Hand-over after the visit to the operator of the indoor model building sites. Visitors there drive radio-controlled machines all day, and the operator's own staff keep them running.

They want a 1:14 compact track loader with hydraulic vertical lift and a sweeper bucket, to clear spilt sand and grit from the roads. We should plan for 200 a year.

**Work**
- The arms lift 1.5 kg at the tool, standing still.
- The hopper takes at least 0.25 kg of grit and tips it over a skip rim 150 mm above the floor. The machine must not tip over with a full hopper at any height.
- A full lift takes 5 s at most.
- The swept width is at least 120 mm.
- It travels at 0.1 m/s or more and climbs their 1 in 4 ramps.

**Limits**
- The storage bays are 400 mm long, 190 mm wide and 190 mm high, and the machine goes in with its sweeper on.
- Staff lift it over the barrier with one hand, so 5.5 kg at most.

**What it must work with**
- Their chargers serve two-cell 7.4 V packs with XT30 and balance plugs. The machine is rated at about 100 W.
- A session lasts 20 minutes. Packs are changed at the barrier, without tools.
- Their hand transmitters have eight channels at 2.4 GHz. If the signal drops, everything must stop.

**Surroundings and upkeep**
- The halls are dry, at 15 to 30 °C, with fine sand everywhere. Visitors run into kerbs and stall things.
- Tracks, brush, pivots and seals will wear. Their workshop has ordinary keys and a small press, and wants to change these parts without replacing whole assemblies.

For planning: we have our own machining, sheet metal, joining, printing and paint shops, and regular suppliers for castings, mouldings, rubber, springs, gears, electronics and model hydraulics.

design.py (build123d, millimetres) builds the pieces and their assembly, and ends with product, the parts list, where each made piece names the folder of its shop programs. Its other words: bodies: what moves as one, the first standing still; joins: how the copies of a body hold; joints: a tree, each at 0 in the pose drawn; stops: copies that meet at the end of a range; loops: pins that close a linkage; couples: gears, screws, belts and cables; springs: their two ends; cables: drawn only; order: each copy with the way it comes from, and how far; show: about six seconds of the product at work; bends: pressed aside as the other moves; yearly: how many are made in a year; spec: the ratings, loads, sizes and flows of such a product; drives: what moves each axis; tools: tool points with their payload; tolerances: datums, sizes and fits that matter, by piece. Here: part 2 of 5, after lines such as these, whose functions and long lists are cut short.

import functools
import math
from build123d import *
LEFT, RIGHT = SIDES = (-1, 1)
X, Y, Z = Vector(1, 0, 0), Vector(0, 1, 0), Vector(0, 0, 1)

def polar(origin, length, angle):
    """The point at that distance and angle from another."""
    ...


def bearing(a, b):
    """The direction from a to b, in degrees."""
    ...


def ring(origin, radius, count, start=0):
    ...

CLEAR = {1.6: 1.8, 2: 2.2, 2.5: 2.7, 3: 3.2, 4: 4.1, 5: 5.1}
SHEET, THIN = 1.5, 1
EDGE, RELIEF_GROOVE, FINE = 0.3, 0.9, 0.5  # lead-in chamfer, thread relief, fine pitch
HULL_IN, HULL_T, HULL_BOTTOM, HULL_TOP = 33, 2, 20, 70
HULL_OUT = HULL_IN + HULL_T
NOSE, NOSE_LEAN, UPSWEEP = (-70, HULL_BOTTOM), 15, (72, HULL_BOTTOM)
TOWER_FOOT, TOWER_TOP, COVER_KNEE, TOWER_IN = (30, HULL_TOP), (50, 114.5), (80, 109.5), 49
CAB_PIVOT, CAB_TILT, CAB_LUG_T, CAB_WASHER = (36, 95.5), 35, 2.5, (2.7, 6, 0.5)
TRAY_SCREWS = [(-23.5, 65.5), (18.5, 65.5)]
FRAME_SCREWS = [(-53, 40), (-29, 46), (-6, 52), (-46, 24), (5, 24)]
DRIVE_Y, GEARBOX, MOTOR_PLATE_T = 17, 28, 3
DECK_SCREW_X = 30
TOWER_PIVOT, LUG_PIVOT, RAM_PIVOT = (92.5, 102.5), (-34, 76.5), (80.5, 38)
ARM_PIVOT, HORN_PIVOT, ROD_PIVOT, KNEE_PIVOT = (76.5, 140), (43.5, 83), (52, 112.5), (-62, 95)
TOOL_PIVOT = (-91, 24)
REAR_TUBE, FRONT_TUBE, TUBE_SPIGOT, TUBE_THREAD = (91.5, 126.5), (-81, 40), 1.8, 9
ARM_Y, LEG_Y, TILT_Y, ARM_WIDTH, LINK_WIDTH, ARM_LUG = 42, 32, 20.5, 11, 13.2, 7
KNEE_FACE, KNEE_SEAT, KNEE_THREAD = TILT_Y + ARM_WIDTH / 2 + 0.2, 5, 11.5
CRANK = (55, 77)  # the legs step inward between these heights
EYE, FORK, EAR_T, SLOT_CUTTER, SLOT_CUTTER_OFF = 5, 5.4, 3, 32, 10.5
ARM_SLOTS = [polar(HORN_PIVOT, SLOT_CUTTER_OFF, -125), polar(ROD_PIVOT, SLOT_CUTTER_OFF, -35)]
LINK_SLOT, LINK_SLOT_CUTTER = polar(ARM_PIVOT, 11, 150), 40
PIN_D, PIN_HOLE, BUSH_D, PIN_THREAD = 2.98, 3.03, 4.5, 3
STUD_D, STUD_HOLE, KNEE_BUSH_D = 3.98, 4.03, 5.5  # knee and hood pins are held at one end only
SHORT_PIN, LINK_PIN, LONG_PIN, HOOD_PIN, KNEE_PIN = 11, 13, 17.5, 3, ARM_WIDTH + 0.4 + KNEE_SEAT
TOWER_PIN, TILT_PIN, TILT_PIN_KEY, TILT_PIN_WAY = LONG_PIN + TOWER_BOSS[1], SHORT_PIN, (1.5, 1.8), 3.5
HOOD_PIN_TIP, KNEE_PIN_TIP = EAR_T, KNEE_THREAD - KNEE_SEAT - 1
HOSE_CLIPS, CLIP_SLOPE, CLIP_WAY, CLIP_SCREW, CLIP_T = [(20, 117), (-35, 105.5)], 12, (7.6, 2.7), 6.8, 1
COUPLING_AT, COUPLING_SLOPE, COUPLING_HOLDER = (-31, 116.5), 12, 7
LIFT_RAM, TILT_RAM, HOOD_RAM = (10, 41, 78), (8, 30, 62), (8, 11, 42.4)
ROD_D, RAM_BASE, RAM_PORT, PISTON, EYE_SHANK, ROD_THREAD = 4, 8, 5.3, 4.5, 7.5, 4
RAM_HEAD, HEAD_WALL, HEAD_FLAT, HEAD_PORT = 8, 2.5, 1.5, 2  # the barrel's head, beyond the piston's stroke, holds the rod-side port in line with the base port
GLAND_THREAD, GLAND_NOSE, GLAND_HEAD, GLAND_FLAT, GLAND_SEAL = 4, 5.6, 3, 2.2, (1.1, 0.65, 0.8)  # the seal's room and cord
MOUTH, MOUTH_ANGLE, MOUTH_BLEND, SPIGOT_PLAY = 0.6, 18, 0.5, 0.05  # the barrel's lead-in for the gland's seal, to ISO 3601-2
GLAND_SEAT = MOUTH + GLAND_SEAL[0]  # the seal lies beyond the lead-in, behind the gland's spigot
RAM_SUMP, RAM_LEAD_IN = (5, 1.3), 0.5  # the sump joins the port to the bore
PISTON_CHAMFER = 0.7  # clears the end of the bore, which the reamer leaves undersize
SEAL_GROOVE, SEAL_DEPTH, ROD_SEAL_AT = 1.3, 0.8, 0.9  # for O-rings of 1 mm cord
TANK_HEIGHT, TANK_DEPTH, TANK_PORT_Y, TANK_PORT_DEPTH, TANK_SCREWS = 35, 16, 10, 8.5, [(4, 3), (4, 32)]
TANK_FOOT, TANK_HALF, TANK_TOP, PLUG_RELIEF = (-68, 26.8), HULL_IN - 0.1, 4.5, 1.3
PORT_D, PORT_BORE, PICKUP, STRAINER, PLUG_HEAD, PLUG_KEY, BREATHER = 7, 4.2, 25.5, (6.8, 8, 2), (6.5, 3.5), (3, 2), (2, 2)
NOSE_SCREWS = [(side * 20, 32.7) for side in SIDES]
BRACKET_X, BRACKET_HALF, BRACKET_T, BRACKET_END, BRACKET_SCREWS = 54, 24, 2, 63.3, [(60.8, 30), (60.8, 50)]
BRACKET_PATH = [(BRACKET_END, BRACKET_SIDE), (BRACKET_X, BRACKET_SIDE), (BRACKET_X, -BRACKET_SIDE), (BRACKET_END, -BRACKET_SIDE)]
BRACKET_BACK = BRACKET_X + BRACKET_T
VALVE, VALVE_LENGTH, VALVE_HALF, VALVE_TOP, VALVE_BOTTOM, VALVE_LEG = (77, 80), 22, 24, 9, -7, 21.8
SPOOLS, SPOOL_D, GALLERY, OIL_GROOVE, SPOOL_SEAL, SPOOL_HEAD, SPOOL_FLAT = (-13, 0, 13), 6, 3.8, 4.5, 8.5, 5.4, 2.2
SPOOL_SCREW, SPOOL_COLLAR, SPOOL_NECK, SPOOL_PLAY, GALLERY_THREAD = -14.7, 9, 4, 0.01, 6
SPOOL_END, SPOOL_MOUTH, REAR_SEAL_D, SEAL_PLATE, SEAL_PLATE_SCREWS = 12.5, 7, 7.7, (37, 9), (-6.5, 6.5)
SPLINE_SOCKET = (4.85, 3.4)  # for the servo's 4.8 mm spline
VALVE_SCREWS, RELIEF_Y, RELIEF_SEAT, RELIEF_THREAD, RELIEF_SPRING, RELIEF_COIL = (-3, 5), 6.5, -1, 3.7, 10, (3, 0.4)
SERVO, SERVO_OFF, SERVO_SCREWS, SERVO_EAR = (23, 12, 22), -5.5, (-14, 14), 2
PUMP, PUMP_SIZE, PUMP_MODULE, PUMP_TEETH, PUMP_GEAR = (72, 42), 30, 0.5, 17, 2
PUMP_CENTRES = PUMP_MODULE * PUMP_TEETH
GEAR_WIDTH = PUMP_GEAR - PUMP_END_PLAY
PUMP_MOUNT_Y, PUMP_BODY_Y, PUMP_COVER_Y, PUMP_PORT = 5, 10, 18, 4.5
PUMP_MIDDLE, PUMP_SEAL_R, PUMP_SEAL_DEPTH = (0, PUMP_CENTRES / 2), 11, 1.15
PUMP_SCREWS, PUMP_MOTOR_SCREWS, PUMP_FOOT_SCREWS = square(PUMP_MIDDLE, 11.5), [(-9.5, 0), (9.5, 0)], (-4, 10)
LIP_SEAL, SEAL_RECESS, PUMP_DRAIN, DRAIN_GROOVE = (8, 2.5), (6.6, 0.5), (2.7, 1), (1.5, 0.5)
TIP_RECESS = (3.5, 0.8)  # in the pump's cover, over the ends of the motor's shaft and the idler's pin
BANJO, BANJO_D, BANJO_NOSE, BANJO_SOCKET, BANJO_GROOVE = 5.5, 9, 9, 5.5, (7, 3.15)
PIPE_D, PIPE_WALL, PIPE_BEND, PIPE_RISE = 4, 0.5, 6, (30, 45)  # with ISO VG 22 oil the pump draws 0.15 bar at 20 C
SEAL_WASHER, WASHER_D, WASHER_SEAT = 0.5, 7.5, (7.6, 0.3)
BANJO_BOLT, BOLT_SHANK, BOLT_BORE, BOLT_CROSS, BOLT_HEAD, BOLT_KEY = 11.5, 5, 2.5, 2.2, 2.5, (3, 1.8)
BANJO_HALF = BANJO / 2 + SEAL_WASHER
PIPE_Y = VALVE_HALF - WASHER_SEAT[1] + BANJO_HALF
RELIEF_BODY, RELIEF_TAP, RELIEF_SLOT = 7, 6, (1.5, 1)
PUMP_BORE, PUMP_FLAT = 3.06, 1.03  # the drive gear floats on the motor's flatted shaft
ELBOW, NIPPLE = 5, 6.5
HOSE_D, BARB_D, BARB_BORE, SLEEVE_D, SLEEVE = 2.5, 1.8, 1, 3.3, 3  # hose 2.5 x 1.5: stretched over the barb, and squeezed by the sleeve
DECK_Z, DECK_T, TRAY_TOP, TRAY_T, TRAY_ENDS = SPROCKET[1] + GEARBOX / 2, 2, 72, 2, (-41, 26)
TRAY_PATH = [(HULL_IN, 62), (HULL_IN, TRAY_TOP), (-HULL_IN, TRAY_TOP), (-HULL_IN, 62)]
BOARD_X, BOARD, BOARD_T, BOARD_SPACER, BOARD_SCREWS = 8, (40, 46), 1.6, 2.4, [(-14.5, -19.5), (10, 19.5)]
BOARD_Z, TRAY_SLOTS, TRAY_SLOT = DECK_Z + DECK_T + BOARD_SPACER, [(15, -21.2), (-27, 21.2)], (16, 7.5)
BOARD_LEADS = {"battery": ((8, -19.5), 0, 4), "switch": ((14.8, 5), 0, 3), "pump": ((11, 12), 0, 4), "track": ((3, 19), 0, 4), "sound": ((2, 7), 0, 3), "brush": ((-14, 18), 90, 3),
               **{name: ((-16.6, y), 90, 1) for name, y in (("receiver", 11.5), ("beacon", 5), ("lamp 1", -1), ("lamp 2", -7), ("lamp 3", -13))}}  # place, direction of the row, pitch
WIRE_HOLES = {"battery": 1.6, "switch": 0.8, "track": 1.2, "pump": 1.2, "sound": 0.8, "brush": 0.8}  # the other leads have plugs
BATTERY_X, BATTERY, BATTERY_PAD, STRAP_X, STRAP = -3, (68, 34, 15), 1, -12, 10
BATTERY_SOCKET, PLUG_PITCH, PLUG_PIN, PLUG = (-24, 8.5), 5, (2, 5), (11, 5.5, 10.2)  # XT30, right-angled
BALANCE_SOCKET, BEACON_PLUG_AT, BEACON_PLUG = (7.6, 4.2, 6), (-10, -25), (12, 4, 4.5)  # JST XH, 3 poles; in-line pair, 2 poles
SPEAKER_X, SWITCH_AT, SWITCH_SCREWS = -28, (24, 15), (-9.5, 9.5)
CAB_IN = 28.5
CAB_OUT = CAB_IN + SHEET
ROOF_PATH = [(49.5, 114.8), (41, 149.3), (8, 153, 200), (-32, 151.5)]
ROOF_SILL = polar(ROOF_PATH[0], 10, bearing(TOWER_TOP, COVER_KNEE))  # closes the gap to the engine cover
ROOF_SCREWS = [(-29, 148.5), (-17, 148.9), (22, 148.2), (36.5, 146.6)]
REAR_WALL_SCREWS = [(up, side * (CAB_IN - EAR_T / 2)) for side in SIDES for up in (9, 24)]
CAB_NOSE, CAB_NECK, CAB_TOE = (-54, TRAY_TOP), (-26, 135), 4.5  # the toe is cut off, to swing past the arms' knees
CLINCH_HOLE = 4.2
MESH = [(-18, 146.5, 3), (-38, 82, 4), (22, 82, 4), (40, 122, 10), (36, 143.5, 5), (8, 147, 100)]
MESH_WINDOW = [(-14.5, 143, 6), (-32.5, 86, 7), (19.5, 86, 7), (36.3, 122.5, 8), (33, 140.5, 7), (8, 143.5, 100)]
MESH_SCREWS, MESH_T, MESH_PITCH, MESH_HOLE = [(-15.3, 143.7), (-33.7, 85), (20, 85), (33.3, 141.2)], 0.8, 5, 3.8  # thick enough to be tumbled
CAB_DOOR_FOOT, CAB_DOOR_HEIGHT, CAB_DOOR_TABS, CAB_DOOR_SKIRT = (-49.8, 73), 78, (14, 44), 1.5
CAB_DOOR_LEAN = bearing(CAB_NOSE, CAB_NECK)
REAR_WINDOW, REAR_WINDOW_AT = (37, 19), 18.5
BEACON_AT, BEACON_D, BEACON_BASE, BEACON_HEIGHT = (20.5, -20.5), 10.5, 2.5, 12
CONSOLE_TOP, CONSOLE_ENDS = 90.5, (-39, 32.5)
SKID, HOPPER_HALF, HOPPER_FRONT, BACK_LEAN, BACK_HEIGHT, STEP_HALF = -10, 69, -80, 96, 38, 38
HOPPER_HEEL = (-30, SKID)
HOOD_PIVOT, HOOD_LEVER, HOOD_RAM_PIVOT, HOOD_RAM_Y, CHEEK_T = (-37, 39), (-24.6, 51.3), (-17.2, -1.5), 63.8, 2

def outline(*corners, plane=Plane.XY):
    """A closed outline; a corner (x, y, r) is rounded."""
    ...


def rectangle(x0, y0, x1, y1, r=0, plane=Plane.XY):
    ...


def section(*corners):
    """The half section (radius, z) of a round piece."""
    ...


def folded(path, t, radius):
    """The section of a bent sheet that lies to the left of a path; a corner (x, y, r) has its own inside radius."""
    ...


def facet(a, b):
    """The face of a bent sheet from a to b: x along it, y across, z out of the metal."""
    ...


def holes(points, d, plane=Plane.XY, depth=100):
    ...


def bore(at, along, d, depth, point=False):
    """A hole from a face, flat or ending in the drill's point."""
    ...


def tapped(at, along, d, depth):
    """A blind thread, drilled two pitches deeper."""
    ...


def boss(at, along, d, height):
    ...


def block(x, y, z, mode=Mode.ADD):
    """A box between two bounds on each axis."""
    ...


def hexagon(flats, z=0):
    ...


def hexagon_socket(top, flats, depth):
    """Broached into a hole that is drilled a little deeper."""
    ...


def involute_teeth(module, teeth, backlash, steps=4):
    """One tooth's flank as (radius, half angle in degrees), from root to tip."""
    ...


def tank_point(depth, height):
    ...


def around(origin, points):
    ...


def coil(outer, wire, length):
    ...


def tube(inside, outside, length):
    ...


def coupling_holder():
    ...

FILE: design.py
@functools.cache
def arm_casting():
    """z counts from the machine's middle."""
    inner, outer, leg = ARM_Y - ARM_WIDTH / 2, ARM_Y + ARM_WIDTH / 2, LEG_Y - ARM_WIDTH / 2
    with BuildPart() as part:
        extrude(outline((-98.3, 19.5, 5), (-82, 17.5, 5), (-77.5, 34, 20), (-70, 64, 30), (-61, 86.5, 9), (39.5, 111, 14), (39.2, 78.6, 4), (47.8, 78.6, 4), (46.8, 106.3, 1.5),
                        (59, 108, 4), (65, 130, 12), (83.2, 134, 5.5), (83.2, 147.5, 6.5), (57, 145, 22), (32, 126.5, 12), (-67.5, 105, 6), (-75, 85, 20), (-86, 59, 30),
                        plane=Plane.XY.offset(leg)), outer - leg)
        extrude(outline((0, leg), (CRANK[0], leg, 6), (CRANK[1], inner, 2), (160, inner), (160, outer), (CRANK[1], outer, 2), (CRANK[0], leg + ARM_WIDTH, 6), (0, leg + ARM_WIDTH),
                        plane=Plane.YZ), 110, both=True, mode=Mode.INTERSECT)
        for z in (inner, ARM_Y + ARM_LUG / 2):  # the rear end is narrowed for the link's fork
            with BuildSketch(Plane.XY.offset(z)), Locations(polar(ARM_PIVOT, 5, -20)):
                SlotCenterToCenter(10, 17, rotation=-20)
            extrude(amount=(ARM_WIDTH - ARM_LUG) / 2, mode=Mode.SUBTRACT)
        boss((*KNEE_PIVOT, inner), -Z, 9, inner - KNEE_FACE)
        fillet(part.edges().sort_by_distance((KNEE_PIVOT[0] + 4.5, KNEE_PIVOT[1], inner))[0], 0.8)
        extrude(outline((-4, -4, 3.5), (4, -4, 3.5), (4, 6), (-4, 6), plane=coupling_holder()), COUPLING_HOLDER / 2, both=True)
        bore((*FRONT_TUBE, leg), Z, 6.3, 2)
    return part.part


@functools.cache
def make_left_arm():
    casting, outer = arm_casting(), ARM_Y + ARM_WIDTH / 2
    with BuildPart() as part:
        add(casting)
        holes([(0, 0)], 5, coupling_holder(), COUPLING_HOLDER / 2)
        for at in ARM_SLOTS:
            bore((*at, ARM_Y - FORK / 2), Z, SLOT_CUTTER, FORK)
        holes([ARM_PIVOT, TOOL_PIVOT], BUSH_D)
        for at in (HORN_PIVOT, ROD_PIVOT):
            holes([at], 3)
            bore((*at, outer), -Z, PIN_HOLE, ARM_WIDTH / 2)
        tapped((*KNEE_PIVOT, KNEE_FACE), Z, 3, KNEE_THREAD)
        bore((*KNEE_PIVOT, KNEE_FACE), Z, STUD_HOLE, KNEE_SEAT)
        for at in HOSE_CLIPS:
            tapped((*polar(at, CLIP_SCREW, CLIP_SLOPE - 90), outer - ARM_WIDTH), Z, 1.6, 3.6)
        holes([FRONT_TUBE], CLEAR[3])
    return part.part


def make_right_arm():
    return mirror(make_left_arm(), Plane.XY)


@functools.cache
def make_left_rear_link():
    half = LINK_WIDTH / 2
    with BuildPart() as part:
        with BuildSketch():
            add(outline((86.5, 97, 5), (97.5, 97, 5), (98, 135.5, 4), polar(ARM_PIVOT, 6.8, 55), polar(ARM_PIVOT, 6.8, 235), (85, 127, 7)))
            with Locations(ARM_PIVOT):
                Circle(6.8)
        extrude(amount=half, both=True)
        bore((*LINK_SLOT, -ARM_LUG / 2 - 0.2), Z, LINK_SLOT_CUTTER, ARM_LUG + 0.4)
        holes([TOWER_PIVOT], BUSH_D)
        holes([ARM_PIVOT], 3)
        bore((*ARM_PIVOT, half), -Z, PIN_HOLE, half)
        holes([REAR_TUBE], CLEAR[3])
        bore((*REAR_TUBE, half), -Z, 6, 3.2)
        bore((*REAR_TUBE, -half), Z, 6, 2)
    return part.part


def make_right_rear_link():
    return mirror(make_left_rear_link(), Plane.XY)


def cross_tube(d, half):
    one = [(0, half + TUBE_SPIGOT), (2.98 - EDGE, half + TUBE_SPIGOT), (2.98, half + TUBE_SPIGOT - EDGE), (2.98, half), (d / 2, half)]
    with BuildPart() as part:
        revolve(section(*one, *[(r, -z) for r, z in one[::-1]]), Axis.Z)
        for side in SIDES:
            tapped((0, 0, side * (half + TUBE_SPIGOT)), -side * Z, 3, TUBE_THREAD)
    return part.part


def make_rear_cross_tube():
    return cross_tube(9, ARM_Y - LINK_WIDTH / 2)


def make_front_cross_tube():
    return cross_tube(8, LEG_Y - ARM_WIDTH / 2)


def make_control_link():
    length = math.dist(LUG_PIVOT, HORN_PIVOT)
    with BuildPart() as part:
        with BuildSketch(), Locations((length / 2, 0)):
            SlotCenterToCenter(length, 8)
        extrude(amount=EYE)
        holes([(0, 0), (length, 0)], BUSH_D)
    return part.part


def pin(length):
    """A pivot pin with a hexagon head and an M3 end."""
    with BuildPart() as part:
        extrude(hexagon(5), 1.5)
        revolve(section((0, 0), (PIN_D / 2, 0), (PIN_D / 2, PIN_THREAD - length), (1.5, PIN_THREAD - length), (1.5, EDGE - length), (1.5 - EDGE, -length), (0, -length)), Axis.Z)
    return part.part


def make_short_pin():
    return pin(SHORT_PIN)


def make_link_pin():
    return pin(LINK_PIN)


def make_long_pin():
    return pin(LONG_PIN)


def make_tower_pin():
    return pin(TOWER_PIN)


def make_tilt_pin():
    """Headless, since the arm's leg sweeps over it; it is driven through a hole in the outer ear."""
    with BuildPart() as part:
        revolve(section((0, 0), (PIN_D / 2, 0), (PIN_D / 2, PIN_THREAD - TILT_PIN), (1.5, PIN_THREAD - TILT_PIN), (1.5, EDGE - TILT_PIN), (1.5 - EDGE, -TILT_PIN), (0, -TILT_PIN)),
                Axis.Z)
        hexagon_socket(0, *TILT_PIN_KEY)
    return part.part


def stud(length, tip):
    """A pin that is screwed down on its shoulder, so that what it carries turns freely."""
    r, shoulder, end = STUD_D / 2, -length, -length - tip
    with BuildPart() as part:
        extrude(hexagon(5), 1.5)
        revolve(section((0, 0), (r, 0), (r, shoulder), (1.15, shoulder), (1.15, shoulder - RELIEF_GROOVE), (1.5, shoulder - RELIEF_GROOVE), (1.5, end + EDGE), (1.5 - EDGE, end),
                        (0, end)), Axis.Z)
    return part.part


def make_hood_pin():
    return stud(HOOD_PIN, HOOD_PIN_TIP)


def make_knee_pin():
    return stud(KNEE_PIN, KNEE_PIN_TIP)


def bush(length, hole=PIN_HOLE, eye=BUSH_D):
    """0.03 tight in its eye."""
    r, half = eye / 2 + 0.015, length / 2
    with BuildPart() as part:
        revolve(section((hole / 2, -half), (r - 0.2, -half), (r, 0.4 - half), (r, half), (hole / 2, half)), Axis.Z)
    return part.part


def make_eye_bush():
    return bush(EYE)


def make_lug_bush():
    return bush(ARM_LUG)


def make_arm_bush():
    return bush(ARM_WIDTH)


def make_knee_bush():
    return bush(ARM_WIDTH, STUD_HOLE, KNEE_BUSH_D)


def make_tower_bush():
    return bush(TOWER_IN - HULL_OUT - 0.6)


def make_hood_bush():
    return bush(CHEEK_T, STUD_HOLE, KNEE_BUSH_D)


def make_cab_bush():
    return bush(CAB_LUG_T, CLEAR[2.5])


def make_hose_clip():
    """Holds two hoses and a lead."""
    half, high, foot = CLIP_WAY[0] / 2, CLIP_WAY[1], -CLIP_SCREW - 2.2
    with BuildPart() as part:
        extrude(outline((foot, 0), (-half, 0), (-half, high, 0.5), (half, high, 0.5), (half, 0), (half + CLIP_T, 0), (half + CLIP_T, high + CLIP_T, 1.5),
                        (-half - CLIP_T, high + CLIP_T, 1.5), (-half - CLIP_T, CLIP_T), (foot, CLIP_T), plane=Plane.YZ), 2, both=True)
        holes([(0, -CLIP_SCREW)], CLEAR[1.6])
    return part.part


# ---------------------------------------------------------------- cylinders: z from the base pin, ports toward x

def barrel_length(ram):
    return RAM_BASE + PISTON + ram[1] + RAM_HEAD


def rod_length(ram):
    return ram[2] - RAM_BASE - EYE_SHANK + ROD_THREAD


def barrel(ram, eye=BUSH_D):
    """The head is bored wider than the piston's seal, which so passes thread and port untouched."""
    r, end = ram[0] / 2, barrel_length(ram)
    head, seal, outer = end - RAM_HEAD, r + 0.15 + GLAND_SEAL[1], r + HEAD_WALL
    mouth = [(seal + MOUTH * math.tan(math.radians(MOUTH_ANGLE)), end), (seal, end - MOUTH, MOUTH_BLEND)]
    with BuildPart() as part:
        revolve(section((0, -4.5), (r, -4.5), (r + 1, -3.5), (r + 1, head - 2.5), (outer, head - 1), (outer, end), *mouth, (seal, end - GLAND_SEAT),
                        (r + 0.5, end - GLAND_SEAT), (r + 0.5, end - GLAND_THREAD), (r + 0.25, end - GLAND_THREAD), (r + 0.25, head), (r, head - RAM_LEAD_IN), (r, RAM_BASE),
                        (0, RAM_BASE)), Axis.Z)
        for side in SIDES:
            block((-outer, outer), sorted((side * (r + HEAD_FLAT), side * outer)), (0, end), Mode.SUBTRACT)
        bore((0, 0, RAM_BASE), -Z, *RAM_SUMP, point=True)
        holes([(0, 0)], eye, Plane.XZ)
        bore((r + 1, 0, RAM_PORT), -X, 2.5, r + 1, point=True)
        bore((r + 1, 0, RAM_PORT), -X, 3, 3)
        bore((outer, 0, head + HEAD_PORT), -X, 3, outer)
    return part.part


def gland(ram):
    """Its nose stops the piston; it seals on an O-ring, and has flats for a spanner."""
    r, rod, nose = ram[0] / 2, ROD_D / 2, GLAND_NOSE / 2
    spigot = r + 0.15 + GLAND_SEAL[1] - SPIGOT_PLAY
    seal = [(rod, ROD_SEAL_AT + SEAL_GROOVE / 2), (rod + SEAL_DEPTH, ROD_SEAL_AT + SEAL_GROOVE / 2), (rod + SEAL_DEPTH, ROD_SEAL_AT - SEAL_GROOVE / 2),
            (rod, ROD_SEAL_AT - SEAL_GROOVE / 2)]
    with BuildPart() as part:
        revolve(section((rod, -RAM_HEAD), (nose, -RAM_HEAD), (nose, -GLAND_THREAD), (r + 0.15, -GLAND_THREAD), (r + 0.5, 0.35 - GLAND_THREAD), (r + 0.5, -GLAND_SEAT),
                        (r + 0.15, -GLAND_SEAT), (r + 0.15, -MOUTH), (spigot, -MOUTH), (spigot, 0), (r + HEAD_FLAT, 0), (r + HEAD_FLAT, GLAND_HEAD - 0.5), (r + 1, GLAND_HEAD),
                        (rod, GLAND_HEAD), *seal), Axis.Z)
        for side in SIDES:
            block((-ram[0], ram[0]), sorted((side * (r + 0.5), side * ram[0])), (GLAND_HEAD - GLAND_FLAT, GLAND_HEAD), Mode.SUBTRACT)
    return part.part


def piston(ram):
    r, groove = ram[0] / 2 - 0.03, ram[0] / 2 - SEAL_DEPTH
    low, high = (PISTON - SEAL_GROOVE) / 2, (PISTON + SEAL_GROOVE) / 2
    with BuildPart() as part:
        revolve(section((1.5, 0), (r - PISTON_CHAMFER, 0), (r, PISTON_CHAMFER), (r, low), (groove, low), (groove, high), (r, high),
                        (r, PISTON - PISTON_CHAMFER), (r - PISTON_CHAMFER, PISTON), (1.5, PISTON)), Axis.Z)
    return part.part


def rod(ram):
    """M3 at both ends; z counts from the piston's base."""
    r, start, end = ROD_D / 2 - 0.02, PISTON - ROD_THREAD, rod_length(ram)
    one = [(0, 0), (1.2, 0), (1.5, EDGE), (1.5, ROD_THREAD - RELIEF_GROOVE), (1.15, ROD_THREAD - RELIEF_GROOVE), (1.15, ROD_THREAD), (r - 0.2, ROD_THREAD), (r, ROD_THREAD + 0.4)]
    with BuildPart() as part:
        revolve(section(*[(x, start + z) for x, z in one], *[(x, end - z) for x, z in one[::-1]]), Axis.Z)
    return part.part


def make_lift_barrel():
    return barrel(LIFT_RAM)


def make_tilt_barrel():
    return barrel(TILT_RAM, KNEE_BUSH_D)


def make_hood_barrel():
    return barrel(HOOD_RAM)


def make_lift_gland():
    return gland(LIFT_RAM)


def make_small_gland():
    return gland(TILT_RAM)


def make_lift_piston():
    return piston(LIFT_RAM)


def make_small_piston():
    return piston(TILT_RAM)


def make_lift_rod():
    return rod(LIFT_RAM)


def make_tilt_rod():
    return rod(TILT_RAM)


def make_hood_rod():
    return rod(HOOD_RAM)


def make_rod_eye():
    with BuildPart() as part:
        with BuildSketch():
            Circle(3.8)
            add(outline((-2.5, -EYE_SHANK), (2.5, -EYE_SHANK), (3.2, -2), (-3.2, -2)))
        extrude(amount=EYE / 2, both=True)
        holes([(0, 0)], BUSH_D)
        bore((0, -EYE_SHANK, 0), Y, 3, EYE_SHANK)
    return part.part


def hose_end(tip, along, length):
    """A barb in its clamping sleeve, with room for the hose's wall between them."""
    boss(tip, -along, SLEEVE_D, length)
    bore(tip, -along, HOSE_D, SLEEVE)
    boss(tip, -along, BARB_D, SLEEVE)
    bore(tip, -along, BARB_BORE, length + ELBOW / 2)


def elbow(nipples):
    """An M3 hose fitting."""
    half = ELBOW / 2 + max(nipples) * 0.75
    with BuildPart() as part:
        block((-ELBOW / 2, ELBOW / 2), (-half, half), (0, ELBOW))
        boss((0, 0, 0), -Z, 3, 2.5)
        for y in nipples:
            hose_end((NIPPLE, y, ELBOW / 2), X, NIPPLE - ELBOW / 2)
        bore((0, -half + 1, ELBOW / 2), Y, 1.6, 2 * half - 2)
        bore((0, 0, -2.5), Z, 1.4, 2.5 + ELBOW / 2)
    return part.part


def make_elbow():
    return elbow([0])


def make_twin_elbow():
    return elbow([-2, 2])


def make_coupling_socket():
    with BuildPart() as part:
        revolve(section((0.7, -3.3), (2.5, -3.3), (2.5, 0), (3.3, 0), (3.3, 4), (2.8, 4), (2.8, 5), (3.5, 5), (3.5, 12), (2.2, 13.5), (2.2, 16), (0.7, 16)), Axis.Z)
        hose_end((0, 0, 20), Z, 4)
    return part.part


def make_coupling_nipple():
    with BuildPart() as part:
        revolve(section((0.7, -3.3), (2.5, -3.3), (2.5, 0), (3.2, 0), (3.2, 4), (2, 5), (0.7, 5)), Axis.Z)
        hose_end((0, 0, 9), Z, 4)
    return part.part


# ---------------------------------------------------------------- tank, pump and valves

def make_tank():
    """Milled from its rear face; x across, y up, z from the front face rearward."""
    tip = (Vector(*FRAME_SCREWS[0]) - Vector(*TANK_FOOT)).rotate(Axis.Z, NOSE_LEAN)
    with BuildPart() as part:
        block((-TANK_HALF, TANK_HALF), (0, TANK_HEIGHT), (0, TANK_DEPTH))
        extrude(rectangle(6 - HULL_IN, 3, HULL_IN - 6, TANK_HEIGHT - TANK_TOP, 3.5, Plane.XY.offset(SHEET)), TANK_DEPTH, mode=Mode.SUBTRACT)
        for side in SIDES:
            bore((side * TANK_PORT_Y, TANK_HEIGHT, TANK_PORT_DEPTH), -Y, PORT_D, 6)
            for depth, height in TANK_SCREWS:
                tapped((side * TANK_HALF, height, depth), -side * X, 2, 3.6)
            bore((side * TANK_HALF, tip.Y, tip.X), -side * X, 3, 1, point=True)  # room for a frame screw's tip
        bore((0, TANK_HEIGHT, TANK_PORT_DEPTH), -Y, 5, 6)
        for at in NOSE_SCREWS:
            tapped((*at, 0), Z, 2, 3.6)
    return part.part


def make_tank_lid():
    with BuildPart() as part:
        extrude(rectangle(1 - HULL_IN, 0.5, HULL_IN - 1, TANK_HEIGHT - 1, 1), THIN)
    return part.part


def tank_port(length, tip):
    """Its collar has a seat for the banjo's washer."""
    r, seat, top = PORT_D / 2 - 0.04, WASHER_SEAT[0] / 2, 1 + WASHER_SEAT[1]
    with BuildPart() as part:
        revolve(section((PORT_BORE / 2, -length), *[(x, z - length) for x, z in tip], (r, 0), (BANJO_D / 2, 0), (BANJO_D / 2, top), (seat, top), (seat, 1), (2.5, 1),
                        (2.5, 1 - GALLERY_THREAD), (PORT_BORE / 2, 1 - GALLERY_THREAD)), Axis.Z)
    return part.part


def make_return_port():
    r = PORT_D / 2 - 0.04
    return tank_port(8, [(r - EDGE, 0), (r, EDGE)])


def make_pickup():
    """Its spigot carries the strainer."""
    spigot = STRAINER[0] / 2 - 0.3
    return tank_port(PICKUP, [(spigot, 0), (spigot, STRAINER[2]), (PORT_D / 2 - 0.04, STRAINER[2])])


def make_strainer():
    d, length, collar = STRAINER
    with BuildPart() as part:
        boss((0, 0, 0), -Z, d, length)
        bore((0, 0, 0), -Z, d - 0.5, length - 0.3)
        for plane in (Plane.XZ, Plane.YZ):
            holes([(0, -(length + collar) / 2)], 3.5, plane)
    return part.part


def make_filler_plug():
    """Turned by a hexagon key; it breathes through a sintered filter."""
    r, height = PLUG_HEAD[0] / 2, PLUG_HEAD[1]
    with BuildPart() as part:
        revolve(section((0, height), (r - EDGE, height), (r, height - EDGE), (r, 0), (1.95, 0), (1.95, -PLUG_RELIEF), (2.5, -PLUG_RELIEF), (2.5, 0.5 - TANK_TOP), (2, -TANK_TOP),
                        (0, -TANK_TOP)), Axis.Z)
        hexagon_socket(height, *PLUG_KEY)
        bore((0, 0, -TANK_TOP), Z, *BREATHER)
        holes([(0, 0)], 1)
    return part.part


def make_breather():
    with BuildPart() as part:
        boss((0, 0, 0), Z, BREATHER[0] - 0.06, BREATHER[1])
    return part.part


def nose_path():
    return [tank_point(0, TANK_HEIGHT - 5.5), tank_point(0, TANK_HEIGHT + 6), (-52.8, TRAY_TOP - 1)]


def make_nose_plate():
    """Closes the hull between tank and cab."""
    with BuildPart() as part:
        extrude(folded(nose_path(), THIN, THIN), HULL_IN - 0.3, both=True)
        for y, height in NOSE_SCREWS:
            bore((*tank_point(0, height), y), polar((0, 0), 1, 180 - NOSE_LEAN), CLEAR[2], THIN)
    return part.part


def make_banjo():
    """The oil runs round the bolt in a groove."""
    r = BANJO_D / 2
    with BuildPart() as part:
        extrude(outline((-r, -r, r - 0.5), (BANJO_NOSE, -r, 1), (BANJO_NOSE, r, 1), (-r, r, r - 0.5)), BANJO / 2, both=True)
        holes([(0, 0)], CLEAR[5])
        bore((0, 0, -BANJO_GROOVE[1] / 2), Z, *BANJO_GROOVE)
        bore((BANJO_NOSE, 0, 0), -X, PIPE_D + 0.1, BANJO_NOSE - BANJO_SOCKET + 0.1, point=True)
        bore((BANJO_NOSE, 0, 0), -X, PIPE_D - 2 * PIPE_WALL, BANJO_NOSE)
    return part.part


def make_banjo_bolt():
    r = WASHER_D / 2
    with BuildPart() as part:
        revolve(section((0, BOLT_HEAD), (r - EDGE, BOLT_HEAD), (r, BOLT_HEAD - EDGE), (r, 0), (2.5, 0), (2.5, 0.5 - BANJO_BOLT), (2, -BANJO_BOLT), (0, -BANJO_BOLT)), Axis.Z)
        hexagon_socket(BOLT_HEAD, *BOLT_KEY)
        bore((0, 0, -BANJO_BOLT), Z, BOLT_BORE, BANJO_BOLT - BANJO_HALF + 0.8, point=True)
        holes([(0, -BANJO_HALF)], BOLT_CROSS, Plane.XZ)
    return part.part


def make_sealing_washer():
    return tube(CLEAR[5], WASHER_D, SEAL_WASHER)


def pipe_points(side):
    """The suction pipe runs on the right to the pump, the return pipe on the left from the valves."""
    x, z = tank_point(TANK_PORT_DEPTH, TANK_HEIGHT + 1 + BANJO_HALF)
    start, y = [(x, side * (TANK_PORT_Y + BANJO_SOCKET), z), (x, side * PIPE_Y, z)], side * PIPE_Y
    if side == RIGHT:
        return [*start, (PUMP[0] - PUMP_PORT, y, z), (PUMP[0] - PUMP_PORT, y, PUMP[1] + PUMP_MIDDLE[1] + BANJO_SOCKET)]
    top = VALVE[1] + GALLERY
    return [*start, (PIPE_RISE[0], y, z), (PIPE_RISE[0] + (top - z) / math.tan(math.radians(PIPE_RISE[1])), y, top), (VALVE[0] - BANJO_SOCKET, y, top)]


def pipe(side):
    points = [Vector(p) for p in pipe_points(side)]
    with BuildPart() as part:
        with BuildLine() as path:
            start = points[0]
            for before, corner, after in zip(points, points[1:], points[2:]):
                a, b = (corner - before).normalized(), (after - corner).normalized()
                cut = PIPE_BEND * math.tan(math.radians(a.get_angle(b) / 2))
                Line(start, corner - a * cut)
                TangentArc(corner - a * cut, start := corner + b * cut, tangent=a)
            Line(start, points[-1])
        with BuildSketch(Plane(points[0], z_dir=side * Y)):
            Circle(PIPE_D / 2)
            Circle(PIPE_D / 2 - PIPE_WALL, mode=Mode.SUBTRACT)
        sweep(path=path.wire())
    return part.part


def make_suction_pipe():
    return pipe(RIGHT)


def make_return_pipe():
    return pipe(LEFT)


def make_bracket():
    """Carries servos, valve block and pump."""
    web, servo = Plane.YZ.offset(BRACKET_X), VALVE[1] + SERVO_OFF
    with BuildPart() as part:
        extrude(Pos(Z=25) * folded(BRACKET_PATH, BRACKET_T, BRACKET_T), 30)
        extrude(rectangle(-BRACKET_HALF - 0.5, 50, BRACKET_HALF + 0.5, 92, 2, web), BRACKET_T)
        with BuildSketch(web), Locations((0, servo)):
            Rectangle(SPOOLS[2] - SPOOLS[0] + SERVO[1] + 0.6, SERVO[0] + 0.6)
        extrude(amount=BRACKET_T, mode=Mode.SUBTRACT)
        holes([(y, servo + z) for y in SPOOLS for z in SERVO_SCREWS], 2, web, 3)
        holes([(side * VALVE_LEG, VALVE[1] + z) for side in SIDES for z in VALVE_SCREWS], CLEAR[2], web, 3)
        holes([((PUMP_MOUNT_Y + PUMP_BODY_Y) / 2, PUMP[1] + z) for z in PUMP_FOOT_SCREWS], CLEAR[2], web, 3)
        holes(BRACKET_SCREWS, 2, Plane.XZ)
    return part.part


def make_valve_block():
    """Pressure runs in the lower gallery and return in the upper; both open into each spool's bore."""
    half, foot = VALVE_LENGTH / 2, BRACKET_BACK - VALVE[0]
    legs = [(foot, 19.6), (-half, 19.6, 2.5), (-half, -19.6, 2.5), (foot, -19.6)]
    with BuildPart() as part:
        extrude(outline((foot, -VALVE_HALF), (half, -VALVE_HALF, 1), (half, VALVE_HALF, 1), (foot, VALVE_HALF), *legs, plane=Plane.XY.offset(VALVE_BOTTOM)),
                VALVE_TOP - VALVE_BOTTOM)
        for y in SPOOLS:
            with Locations(Plane((-half, y, 0), z_dir=-X)):  # the front seal's lead-in
                CounterSinkHole(SPOOL_D / 2, SPOOL_MOUTH / 2, counter_sink_angle=60)
            bore((half, y, 0), -X, REAR_SEAL_D, SEAL_GROOVE)
        for y in SEAL_PLATE_SCREWS:
            tapped((half, y, 0), -X, 2, 3.6)
        bore((0, -VALVE_HALF, GALLERY), Y, *WASHER_SEAT)
        holes([(0, side * GALLERY) for side in SIDES], 2.5, Plane.XZ)
        for y in SPOOLS:
            bore((OIL_GROOVE, y, VALVE_TOP), -Z, 3, VALVE_TOP)
            bore((-OIL_GROOVE, y, VALVE_BOTTOM), Z, 3, -VALVE_BOTTOM)
        for side, z, size in ((LEFT, GALLERY, 5), (LEFT, -GALLERY, 3), (RIGHT, GALLERY, 3), (RIGHT, -GALLERY, 3)):
            tapped((0, side * VALVE_HALF, z), -side * Y, size, GALLERY_THREAD)
        bore((0, RELIEF_Y, VALVE_TOP), -Z, 5, RELIEF_THREAD + 1)
        bore((0, RELIEF_Y, VALVE_TOP), -Z, 5 - FINE, VALVE_TOP - RELIEF_SEAT)
        bore((0, RELIEF_Y, RELIEF_SEAT), -Z, 1.5, GALLERY + RELIEF_SEAT)
        for side in SIDES:
            for z in VALVE_SCREWS:
                tapped((foot, side * VALVE_LEG, z), X, 2, 4.5)
    return part.part


def make_spool():
    """Each flat leads to one oil groove; turned 45 degrees, one meets pressure and the other return.

    It carries only the front seal, which passes no port. The rear seal goes on over its tapered end afterwards.
    """
    r, front = (SPOOL_D - SPOOL_PLAY) / 2, -VALVE_LENGTH / 2 - 0.1
    grooves = []
    for z, width, floor in ((-SPOOL_SEAL, SEAL_GROOVE, SPOOL_D / 2 - SEAL_DEPTH), (-OIL_GROOVE, 2, SPOOL_NECK / 2), (OIL_GROOVE, 2, SPOOL_NECK / 2)):
        grooves += [(r, z - width / 2), (floor, z - width / 2), (floor, z + width / 2), (r, z + width / 2)]
    with BuildPart() as part:
        revolve(section((0, front - SPOOL_HEAD), (SPOOL_COLLAR / 2, front - SPOOL_HEAD), (SPOOL_COLLAR / 2, front), (r, front), *grooves, (r, SPOOL_END - 1), (r - 0.4, SPOOL_END),
                        (0, SPOOL_END)), Axis.Z)
        bore((0, 0, front - SPOOL_HEAD), Z, *SPLINE_SOCKET)
        bore((0, 0, SPOOL_SCREW), Y, 2, SPOOL_COLLAR)
        block((SPOOL_FLAT, 4), (-4, 4), (-1.8, OIL_GROOVE), Mode.SUBTRACT)
        block((-4, -SPOOL_FLAT), (-4, 4), (-OIL_GROOVE, 1.8), Mode.SUBTRACT)
    return part.part


def make_seal_plate():
    """Holds the spools' rear seals in the block."""
    with BuildPart() as part:
        with BuildSketch():
            RectangleRounded(*SEAL_PLATE, 2)
        extrude(amount=THIN)
        holes([(y, 0) for y in SPOOLS], SPOOL_D + 0.3)
        holes([(y, 0) for y in SEAL_PLATE_SCREWS], CLEAR[2])
    return part.part


def make_relief_body():
    with BuildPart() as part:
        revolve(section((1.65, -RELIEF_THREAD), (2.2, -RELIEF_THREAD), (2.5, EDGE - RELIEF_THREAD), (2.5, -RELIEF_GROOVE), (2.15, -RELIEF_GROOVE), (2.15, 0),
                        (2.9, 0), (2.9, RELIEF_BODY), (2, RELIEF_BODY), (2, RELIEF_BODY - RELIEF_TAP), (1.65, RELIEF_BODY - RELIEF_TAP)), Axis.Z)
        with Locations((0, 0, RELIEF_BODY)):  # for a screwdriver
            Box(8, RELIEF_SLOT[0], 2 * RELIEF_SLOT[1], mode=Mode.SUBTRACT)
    return part.part


def make_relief_spring():
    return coil(*RELIEF_COIL, RELIEF_SPRING)


def make_ball():
    with BuildPart() as part:
        Sphere(1.5)
    return part.part


def make_servo():
    """Micro servo; z along its output from the ears' seating face, y along its length."""
    length, width, height = SERVO
    with BuildPart() as part:
        block((-width / 2, width / 2), (SERVO_OFF - length / 2, SERVO_OFF + length / 2), (3 - height, 3))
        block((-width / 2, width / 2), (SERVO_OFF - 16.2, SERVO_OFF + 16.2), (-SERVO_EAR, 0))
        boss((0, 0, 3), Z, 11, 3.4)
        holes([(0, SERVO_OFF + y) for y in SERVO_SCREWS], CLEAR[2])
        bore((0, 0, 6.4), -Z, 4.9, 8)
    return part.part


def make_servo_output():
    with BuildPart() as part:
        boss((0, 0, -1.55), Z, 4.8, 11.1)
    return part.part


def pump_plate(thickness, left=PUMP_SIZE / 2):
    """The pump's plates: origin on the motor's axis, x rearward, y down, z toward the cover."""
    return rectangle(-left, -PUMP_MIDDLE[1] - PUMP_SIZE / 2, PUMP_SIZE / 2, -PUMP_MIDDLE[1] + PUMP_SIZE / 2, 1.5), thickness


def below(points):
    return [(x, -y) for x, y in points]


def make_pump_mount():
    t, foot = PUMP_BODY_Y - PUMP_MOUNT_Y, PUMP[0] - BRACKET_BACK
    with BuildPart() as part:
        extrude(*pump_plate(t, foot))
        holes([(0, 0)], 3.3)
        holes(below(PUMP_SCREWS), 2.5)
        with Locations(*[(*p, t) for p in PUMP_MOTOR_SCREWS]):
            CounterBoreHole(CLEAR[3] / 2, 3, 3.2)
        for z in PUMP_FOOT_SCREWS:
            tapped((-foot, -z, t / 2), X, 2, 3.6)
    return part.part

def drain_groove():
    """From the hole behind the shaft's seal to the inlet."""
    inlet = (-PUMP_PORT, -PUMP_MIDDLE[1])
    return polar((0, 0), PUMP_DRAIN[0], bearing((0, 0), inlet)), inlet


def make_lip_seal():
    r, width = LIP_SEAL[0] / 2, LIP_SEAL[1]
    with BuildPart() as part:
        revolve(section((1.9, 0), (r, 0), (r, width), (r - 0.7, width), (r - 0.7, 0.8), (2.3, 0.8), (2.3, width - 0.3), (1.8, width - 0.3), (1.47, width - 0.8)), Axis.Z)
    return part.part


def make_pump_body():
    """The room behind the shaft's seal drains to the inlet, so that the seal bears no pressure."""
    t, (drain, inlet) = PUMP_COVER_Y - PUMP_BODY_Y, drain_groove()
    with BuildPart() as part:
        extrude(*pump_plate(t))
        with BuildSketch(Plane.XY.offset(t)):
            with Locations((0, 0), (0, -PUMP_CENTRES)):
                Circle(PUMP_MODULE * (PUMP_TEETH + 2) / 2 + 0.03)
            with Locations(*below([PUMP_MIDDLE])):
                SlotCenterToCenter(2 * PUMP_PORT, 3.2)
        extrude(amount=-PUMP_GEAR, mode=Mode.SUBTRACT)
        holes([(0, 0)], 3.03)
        bore((0, 0, 0), Z, LIP_SEAL[0] - 0.02, LIP_SEAL[1])
        bore((0, 0, LIP_SEAL[1]), Z, *SEAL_RECESS)
        holes([drain], PUMP_DRAIN[1])
        with BuildSketch(Plane.XY.offset(t - PUMP_GEAR)):
            SlotCenterPoint(((drain[0] + inlet[0]) / 2, (drain[1] + inlet[1]) / 2), inlet, DRAIN_GROOVE[0])
        extrude(amount=-DRAIN_GROOVE[1], mode=Mode.SUBTRACT)
        bore((0, -PUMP_CENTRES, t), -Z, 2.98, t)
        holes(below(PUMP_SCREWS), CLEAR[2.5])
    return part.part


def make_pump_cover():
    t = VALVE_HALF - PUMP_COVER_Y
    with BuildPart() as part:
        extrude(*pump_plate(t))
        with BuildSketch(), Locations(*below([PUMP_MIDDLE])):  # groove for the O-ring 20 x 1.5
            Circle(PUMP_SEAL_R + 1)
            Circle(PUMP_SEAL_R - 1, mode=Mode.SUBTRACT)
        extrude(amount=PUMP_SEAL_DEPTH, mode=Mode.SUBTRACT)
        for y in (0, -PUMP_CENTRES):
            bore((0, y, 0), Z, *TIP_RECESS)
        holes([(-PUMP_PORT, -PUMP_MIDDLE[1])], 5)
        bore((-PUMP_PORT, -PUMP_MIDDLE[1], t), -Z, *WASHER_SEAT)
        holes([(PUMP_PORT, -PUMP_MIDDLE[1])], 3)
        with Locations(*[(*p, t) for p in below(PUMP_SCREWS)]):
            CounterBoreHole(CLEAR[2.5] / 2, 2.4, 2.5)
    return part.part


def pump_gear(hole, flat=None):
    flank = involute_teeth(PUMP_MODULE, PUMP_TEETH, 0.06)
    with BuildPart() as part:
        extrude(outline(*[polar((0, 0), r, 360 * k / PUMP_TEETH + way * angle) for k in range(PUMP_TEETH) for way in SIDES for r, angle in flank[::-way]]), GEAR_WIDTH)
        holes([(0, 0)], hole)
        if flat:
            block((flat, hole / 2), (-hole / 2, hole / 2), (0, GEAR_WIDTH))
    return part.part


def make_pump_drive_gear():
    return pump_gear(PUMP_BORE, PUMP_FLAT)


def make_pump_idler_gear():
    return pump_gear(3.03)


def make_pump_stator():
    with BuildPart() as part:
        revolve(section((1.55, 0), (13.5, 0), (14, -1), (14, -5), (11, -5), (11, -18), (1.55, -18)), Axis.Z)
        for p in PUMP_MOTOR_SCREWS:
            bore((*p, 0), -Z, 3, 4.8)
    return part.part


def make_pump_rotor():
    with BuildPart() as part:
        revolve(section((0, 12.9), (1.5, 12.9), (1.5, -18.05), (4, -18.05), (4, -20), (11.4, -20), (11.4, -5.5), (14, -5.5), (14, -20), (11, -24), (0, -24)), Axis.Z)
        for p in ring((0, 0), 7.5, 6):
            bore((*p, -24), Z, 4.5, 4)
        block((1, 2), (-2, 2), (10.7, 13), Mode.SUBTRACT)
    return part.part


# ---------------------------------------------------------------- electrics

def make_deck():
    """Ties the two gearboxes together, and carries board and loudspeaker."""
    with BuildPart() as part:
        extrude(outline((-40, -13, 3), (-12, -23, 3), (DECK_SCREW_X + 4, -23, 2), (DECK_SCREW_X + 4, 23, 2), (-12, 23, 3), (-40, 13, 3)), DECK_T)
        holes([(DECK_SCREW_X, side * DRIVE_Y) for side in SIDES], CLEAR[2])
        holes(around((BOARD_X, 0), BOARD_SCREWS), 2)
    return part.part


def make_board():
    with BuildPart() as part:
        extrude(rectangle(-BOARD[0] / 2, -BOARD[1] / 2, BOARD[0] / 2, BOARD[1] / 2, 1), BOARD_T)
        holes(BOARD_SCREWS, CLEAR[2])
        for name, d in WIRE_HOLES.items():
            at, angle, pitch = BOARD_LEADS[name]
            holes(ring(at, pitch / 2, 2, angle), d)
    return part.part


def make_board_spacer():
    return tube(CLEAR[2], 4, BOARD_SPACER)


def make_tray():
    """x across the hull, y up, z rearward."""
    top = Plane.XZ.offset(-TRAY_TOP)
    with BuildPart() as part:
        extrude(Pos(Z=TRAY_ENDS[0]) * folded(TRAY_PATH, TRAY_T, TRAY_T), TRAY_ENDS[1] - TRAY_ENDS[0])
        with BuildSketch(top):
            with Locations(*[(side * BATTERY[1] / 2, STRAP_X) for side in SIDES]):
                Rectangle(3, STRAP + 1)
            with Locations(*[(y, x) for x, y in TRAY_SLOTS]):
                SlotOverall(*TRAY_SLOT, rotation=90)
        extrude(amount=TRAY_T, mode=Mode.SUBTRACT)
        holes([(z, x) for x, z in TRAY_SCREWS], 2, Plane.YZ)
    return part.part


def case(length, width, height):
    with BuildPart() as part:
        extrude(rectangle(-length / 2, -width / 2, length / 2, width / 2, 1.5), height)
    return part.part


def make_grommet():
    """Oval; z = 0 is the tray's top."""
    length, width = TRAY_SLOT
    with BuildPart() as part:
        for z, height, lip in ((0, 1, 1.2), (-TRAY_T, TRAY_T, 0), (-TRAY_T - 1, 1, 1.2)):
            with BuildSketch(Plane.XY.offset(z)):
                SlotOverall(length + 2 * lip, width + 2 * lip)
                SlotOverall(length - 1.6, width - 1.6, mode=Mode.SUBTRACT)
            extrude(amount=height)
    return part.part


def make_battery():
    pack = case(*BATTERY)
    with BuildPart() as part:
        add(pack)
        for side in SIDES:
            bore((BATTERY_SOCKET[0], -BATTERY[1] / 2, BATTERY_SOCKET[1] + side * PLUG_PITCH / 2), Y, PLUG_PIN[0], PLUG_PIN[1] + 0.5)
        with BuildSketch(Plane.YZ.offset(-BATTERY[0] / 2)), Locations((0, BATTERY_SOCKET[1])):
            Rectangle(*BALANCE_SOCKET[:2])
        extrude(amount=BALANCE_SOCKET[2], mode=Mode.SUBTRACT)
    return part.part


def make_battery_plug():
    """Its pins point along y, its leads along x."""
    length, depth, height = PLUG
    with BuildPart() as part:
        block((-3, length - 3), (-depth, 0), (-height / 2, height / 2))
        for side in SIDES:
            boss((0, 0, side * PLUG_PITCH / 2), Y, *PLUG_PIN)
    return part.part


def make_battery_pad():
    return case(BATTERY[0] - 14, BATTERY[1] - 2, BATTERY_PAD)


def make_strap():
    half, top = BATTERY[1] / 2, BATTERY_PAD + BATTERY[2]
    with BuildPart() as part:
        extrude(rectangle(-half - 0.8, -TRAY_T - 0.8, half + 0.8, top + 0.8, 1, Plane.YZ), STRAP / 2, both=True)
        extrude(rectangle(-half, -TRAY_T, half, top, plane=Plane.YZ), STRAP / 2, both=True, mode=Mode.SUBTRACT)
    return part.part


def make_receiver():
    return case(30, 8, 15)


def make_beacon_plug():
    return case(*BEACON_PLUG)


def make_track_controller():
    """Base plate, board stack and terminal strip."""
    with BuildPart() as part:
        extrude(rectangle(-21, -13, 21, 13, 1), 2)
        block((-13, 19), (-12, 12), (2, 6))
        block((-20, -14), (-12, 12), (2, 7.5))
    return part.part


def make_sound_controller():
    return case(38, 24, 6)


def make_pump_controller():
    return case(13, 26, 5)


def make_speaker():
    with BuildPart() as part:
        revolve(section((0, 0), (11, 0), (12, 1), (12, 4), (10.5, 4), (4, 2.5), (0, 3.2)), Axis.Z)
    return part.part


def make_switch():
    with BuildPart() as part:
        block((-3.5, 3.5), (-12, 12), (0, 1.5))
        block((-3.5, 3.5), (-7, 7), (1.5, 7))
        block((-1.5, 1.5), (0.5, 3.5), (-3.5, 0))
        holes([(0, y) for y in SWITCH_SCREWS], 2)
    return part.part


def make_led():
    with BuildPart() as part:
        revolve(section((0, 0), (1.9, 0), (1.9, 1), (1.5, 1), (1.5, 5.16, 1.45), (0, 5.16)), Axis.Z)
        for side in SIDES:
            block((side * 1.25 - 0.25, side * 1.25 + 0.25), (-0.25, 0.25), (-4, 0))
    return part.part


# ---------------------------------------------------------------- cab

def make_roof():
    """Roof, rear wall and sill in one sheet."""
    wall, front = facet(*ROOF_PATH[:2]), facet(*ROOF_PATH[2:])
    length = math.dist(ROOF_PATH[2][:2], ROOF_PATH[3])
    with BuildPart() as part:
        extrude(folded([ROOF_SILL, *ROOF_PATH], THIN, THIN), CAB_IN, both=True)
        with BuildSketch(wall), Locations((REAR_WINDOW_AT, 0)):
            RectangleRounded(REAR_WINDOW[1], REAR_WINDOW[0], 4)
        extrude(amount=-THIN, mode=Mode.SUBTRACT)
        with BuildSketch(front), Locations((length - 14.5, 0)), GridLocations(4.5, 4.5, 4, 7):
            Rectangle(2.8, 2.8)
        extrude(amount=-THIN, mode=Mode.SUBTRACT)
        holes([(BEACON_AT[0], -BEACON_AT[1])], 5.2, front, 2)
        holes(REAR_WALL_SCREWS, CLEAR[1.6], wall, 2)
    return part.part


def make_roof_rail():
    """Lies under the roof's edge and takes the sides' screws."""
    with BuildPart() as part:
        extrude(folded([ROOF_PATH[0], (*ROOF_PATH[1], 0.5), (*ROOF_PATH[2][:2], 190), ROOF_PATH[3]], 5.8, 0.5), EAR_T)
        extrude(outline(polar(ROOF_PATH[0], THIN, bearing(*ROOF_PATH[:2]) + 90), (70, 110), (70, 170), (-50, 170), polar(ROOF_PATH[3], THIN, bearing(*ROOF_PATH[2:]) + 90),
                        (ROOF_PATH[2][0], ROOF_PATH[2][1] - THIN, 200), (ROOF_PATH[1][0] - 0.8, ROOF_PATH[1][1] - 0.92, 3)), EAR_T, mode=Mode.SUBTRACT)
        holes(ROOF_SCREWS, 1.6)
        holes([(up, EAR_T / 2) for up, _ in REAR_WALL_SCREWS], 1.6, facet(*ROOF_PATH[:2]), 7)
    return part.part


def make_cab_side():
    """Stands on the tray."""
    toe = polar(CAB_NOSE, CAB_TOE, CAB_DOOR_LEAN)
    with BuildPart() as part:
        with BuildSketch():
            add(outline((*toe, 3), (toe[0], TRAY_TOP, 1), (33, TRAY_TOP, 2), (*ROOF_PATH[0], 2), (*ROOF_PATH[1], 2 * THIN), (*ROOF_PATH[2][:2], 200 + THIN),
                        (ROOF_PATH[3][0] - 1.5, ROOF_PATH[3][1], 1), (*CAB_NECK, 22)))
            add(outline(*MESH_WINDOW), mode=Mode.SUBTRACT)
            with Locations(*[polar(polar(CAB_DOOR_FOOT, at, CAB_DOOR_LEAN), THIN / 2, CAB_DOOR_LEAN - 90) for at in CAB_DOOR_TABS]):
                Rectangle(5.2, SHEET, rotation=CAB_DOOR_LEAN, mode=Mode.SUBTRACT)
        extrude(amount=SHEET)
        holes(ROOF_SCREWS, CLEAR[1.6])
        holes(MESH_SCREWS, 1.6)
        holes([CAB_PIVOT], CLINCH_HOLE)
    return part.part


def make_cab_washer():
    return tube(*CAB_WASHER)


def make_mesh():
    window = outline(*MESH_WINDOW)
    cells = [window & Pos(x, y) * Rectangle(MESH_HOLE, MESH_HOLE) for x in range(-30, 40, MESH_PITCH) for y in [88 + k * MESH_PITCH for k in range(12)]]
    with BuildPart() as part:
        with BuildSketch():
            add(outline(*MESH))
            add([cell for cell in cells if cell and cell.area > 0.45 * MESH_HOLE ** 2], mode=Mode.SUBTRACT)
        extrude(amount=MESH_T)
        holes(MESH_SCREWS, CLEAR[1.6])
    return part.part


def make_cab_door():
    """x across, y up; its tabs stand in the cab's sides."""
    with BuildPart() as part:
        with BuildSketch():
            add(rectangle(-CAB_IN, -CAB_DOOR_SKIRT, CAB_IN, CAB_DOOR_HEIGHT))
            with Locations(*[(0, at) for at in CAB_DOOR_TABS]):
                Rectangle(2 * CAB_OUT, 5)
            add(outline((-17, 12, 5), (17, 12, 5), (22.5, 26, 8), (22.5, CAB_DOOR_HEIGHT - 5, 5), (-22.5, CAB_DOOR_HEIGHT - 5, 5), (-22.5, 26, 8)), mode=Mode.SUBTRACT)
        extrude(amount=THIN)
    return part.part


def make_windscreen():
    with BuildPart() as part:
        extrude(rectangle(-25, 9, 25, CAB_DOOR_HEIGHT - 2, 3), THIN)
    return part.part


def make_rear_glass():
    with BuildPart() as part:
        extrude(rectangle(-REAR_WINDOW[1] / 2 - 2.5, -REAR_WINDOW[0] / 2 - 2.5, REAR_WINDOW[1] / 2 + 2.5, REAR_WINDOW[0] / 2 + 2.5, 3), THIN)
    return part.part


def make_console():
    """Covers the battery, with arm rests, two levers and the bulkhead."""
    front, rear = CONSOLE_ENDS
    with BuildPart() as part:
        extrude(outline((front, TRAY_TOP + 0.5), (front + 1.2, TRAY_TOP + 0.5), (front + 1.2, CONSOLE_TOP - 1.2), (rear + 0.6, CONSOLE_TOP - 1.2), (47, 112.3), (46, 113),
                        (rear, CONSOLE_TOP), (front, CONSOLE_TOP, 1)), 24, both=True)
        block((front, 24), (CONSOLE_TOP - 1.2, CONSOLE_TOP), (-CAB_IN, CAB_IN))
        for side in SIDES:
            wall = sorted((side * (CAB_IN - 1.2), side * CAB_IN))
            block((front, 24), (TRAY_TOP + 0.5, CONSOLE_TOP), wall)
            extrude(outline((-14, CONSOLE_TOP), (24, CONSOLE_TOP), (24, 99, 2), (-10, 99, 2), plane=Plane.XY.offset(side * 21.5)), 3.5, both=True)
            boss((-6, 99, side * 21.5), Y, 2, 7)
            boss((-6, 105, side * 21.5), Y, 3.6, 6)
        holes(MESH_SCREWS[1:3], 3)  # room for the bolts' tips
    return part.part


def make_seat():
    with BuildPart() as part:
        extrude(outline((-8, CONSOLE_TOP), (28, CONSOLE_TOP), (35, 129, 2), (29.5, 130, 2), (22, 96, 3), (-8, 97, 2.5)), 14, both=True)
        for side in SIDES:
            extrude(outline((-7, 95), (24, 94), (30.5, 122), (26, 121, 2), (19, 99, 3), (-7, 99, 2), plane=Plane.XY.offset(side * 14)), 2.5, both=True)
    return part.part


def make_beacon_base():
    r = BEACON_D / 2
    with BuildPart() as part:
        revolve(section((1.55, -THIN), (2.5, -THIN), (2.5, 0), (r + 0.4, 0), (r + 0.4, BEACON_BASE), (3.95, BEACON_BASE), (3.95, BEACON_BASE + 1.5), (1.55, BEACON_BASE + 1.5)),
                Axis.Z)
    return part.part


def make_beacon_lens():
    r = BEACON_D / 2
    with BuildPart() as part:
        revolve(section((4, 0), (r, 0), (r, BEACON_HEIGHT, 2), (0, BEACON_HEIGHT), (0, BEACON_HEIGHT - 1.6), (4, BEACON_HEIGHT - 1.6)), Axis.Z)
    return part.part


# ---------------------------------------------------------------- coupler and sweeper

def on_back(up, out=0):
    """A place on the hopper's back wall, so far up from its heel and so far behind it."""
    return polar(polar(HOPPER_HEEL, up, BACK_LEAN), out, BACK_LEAN - 90)
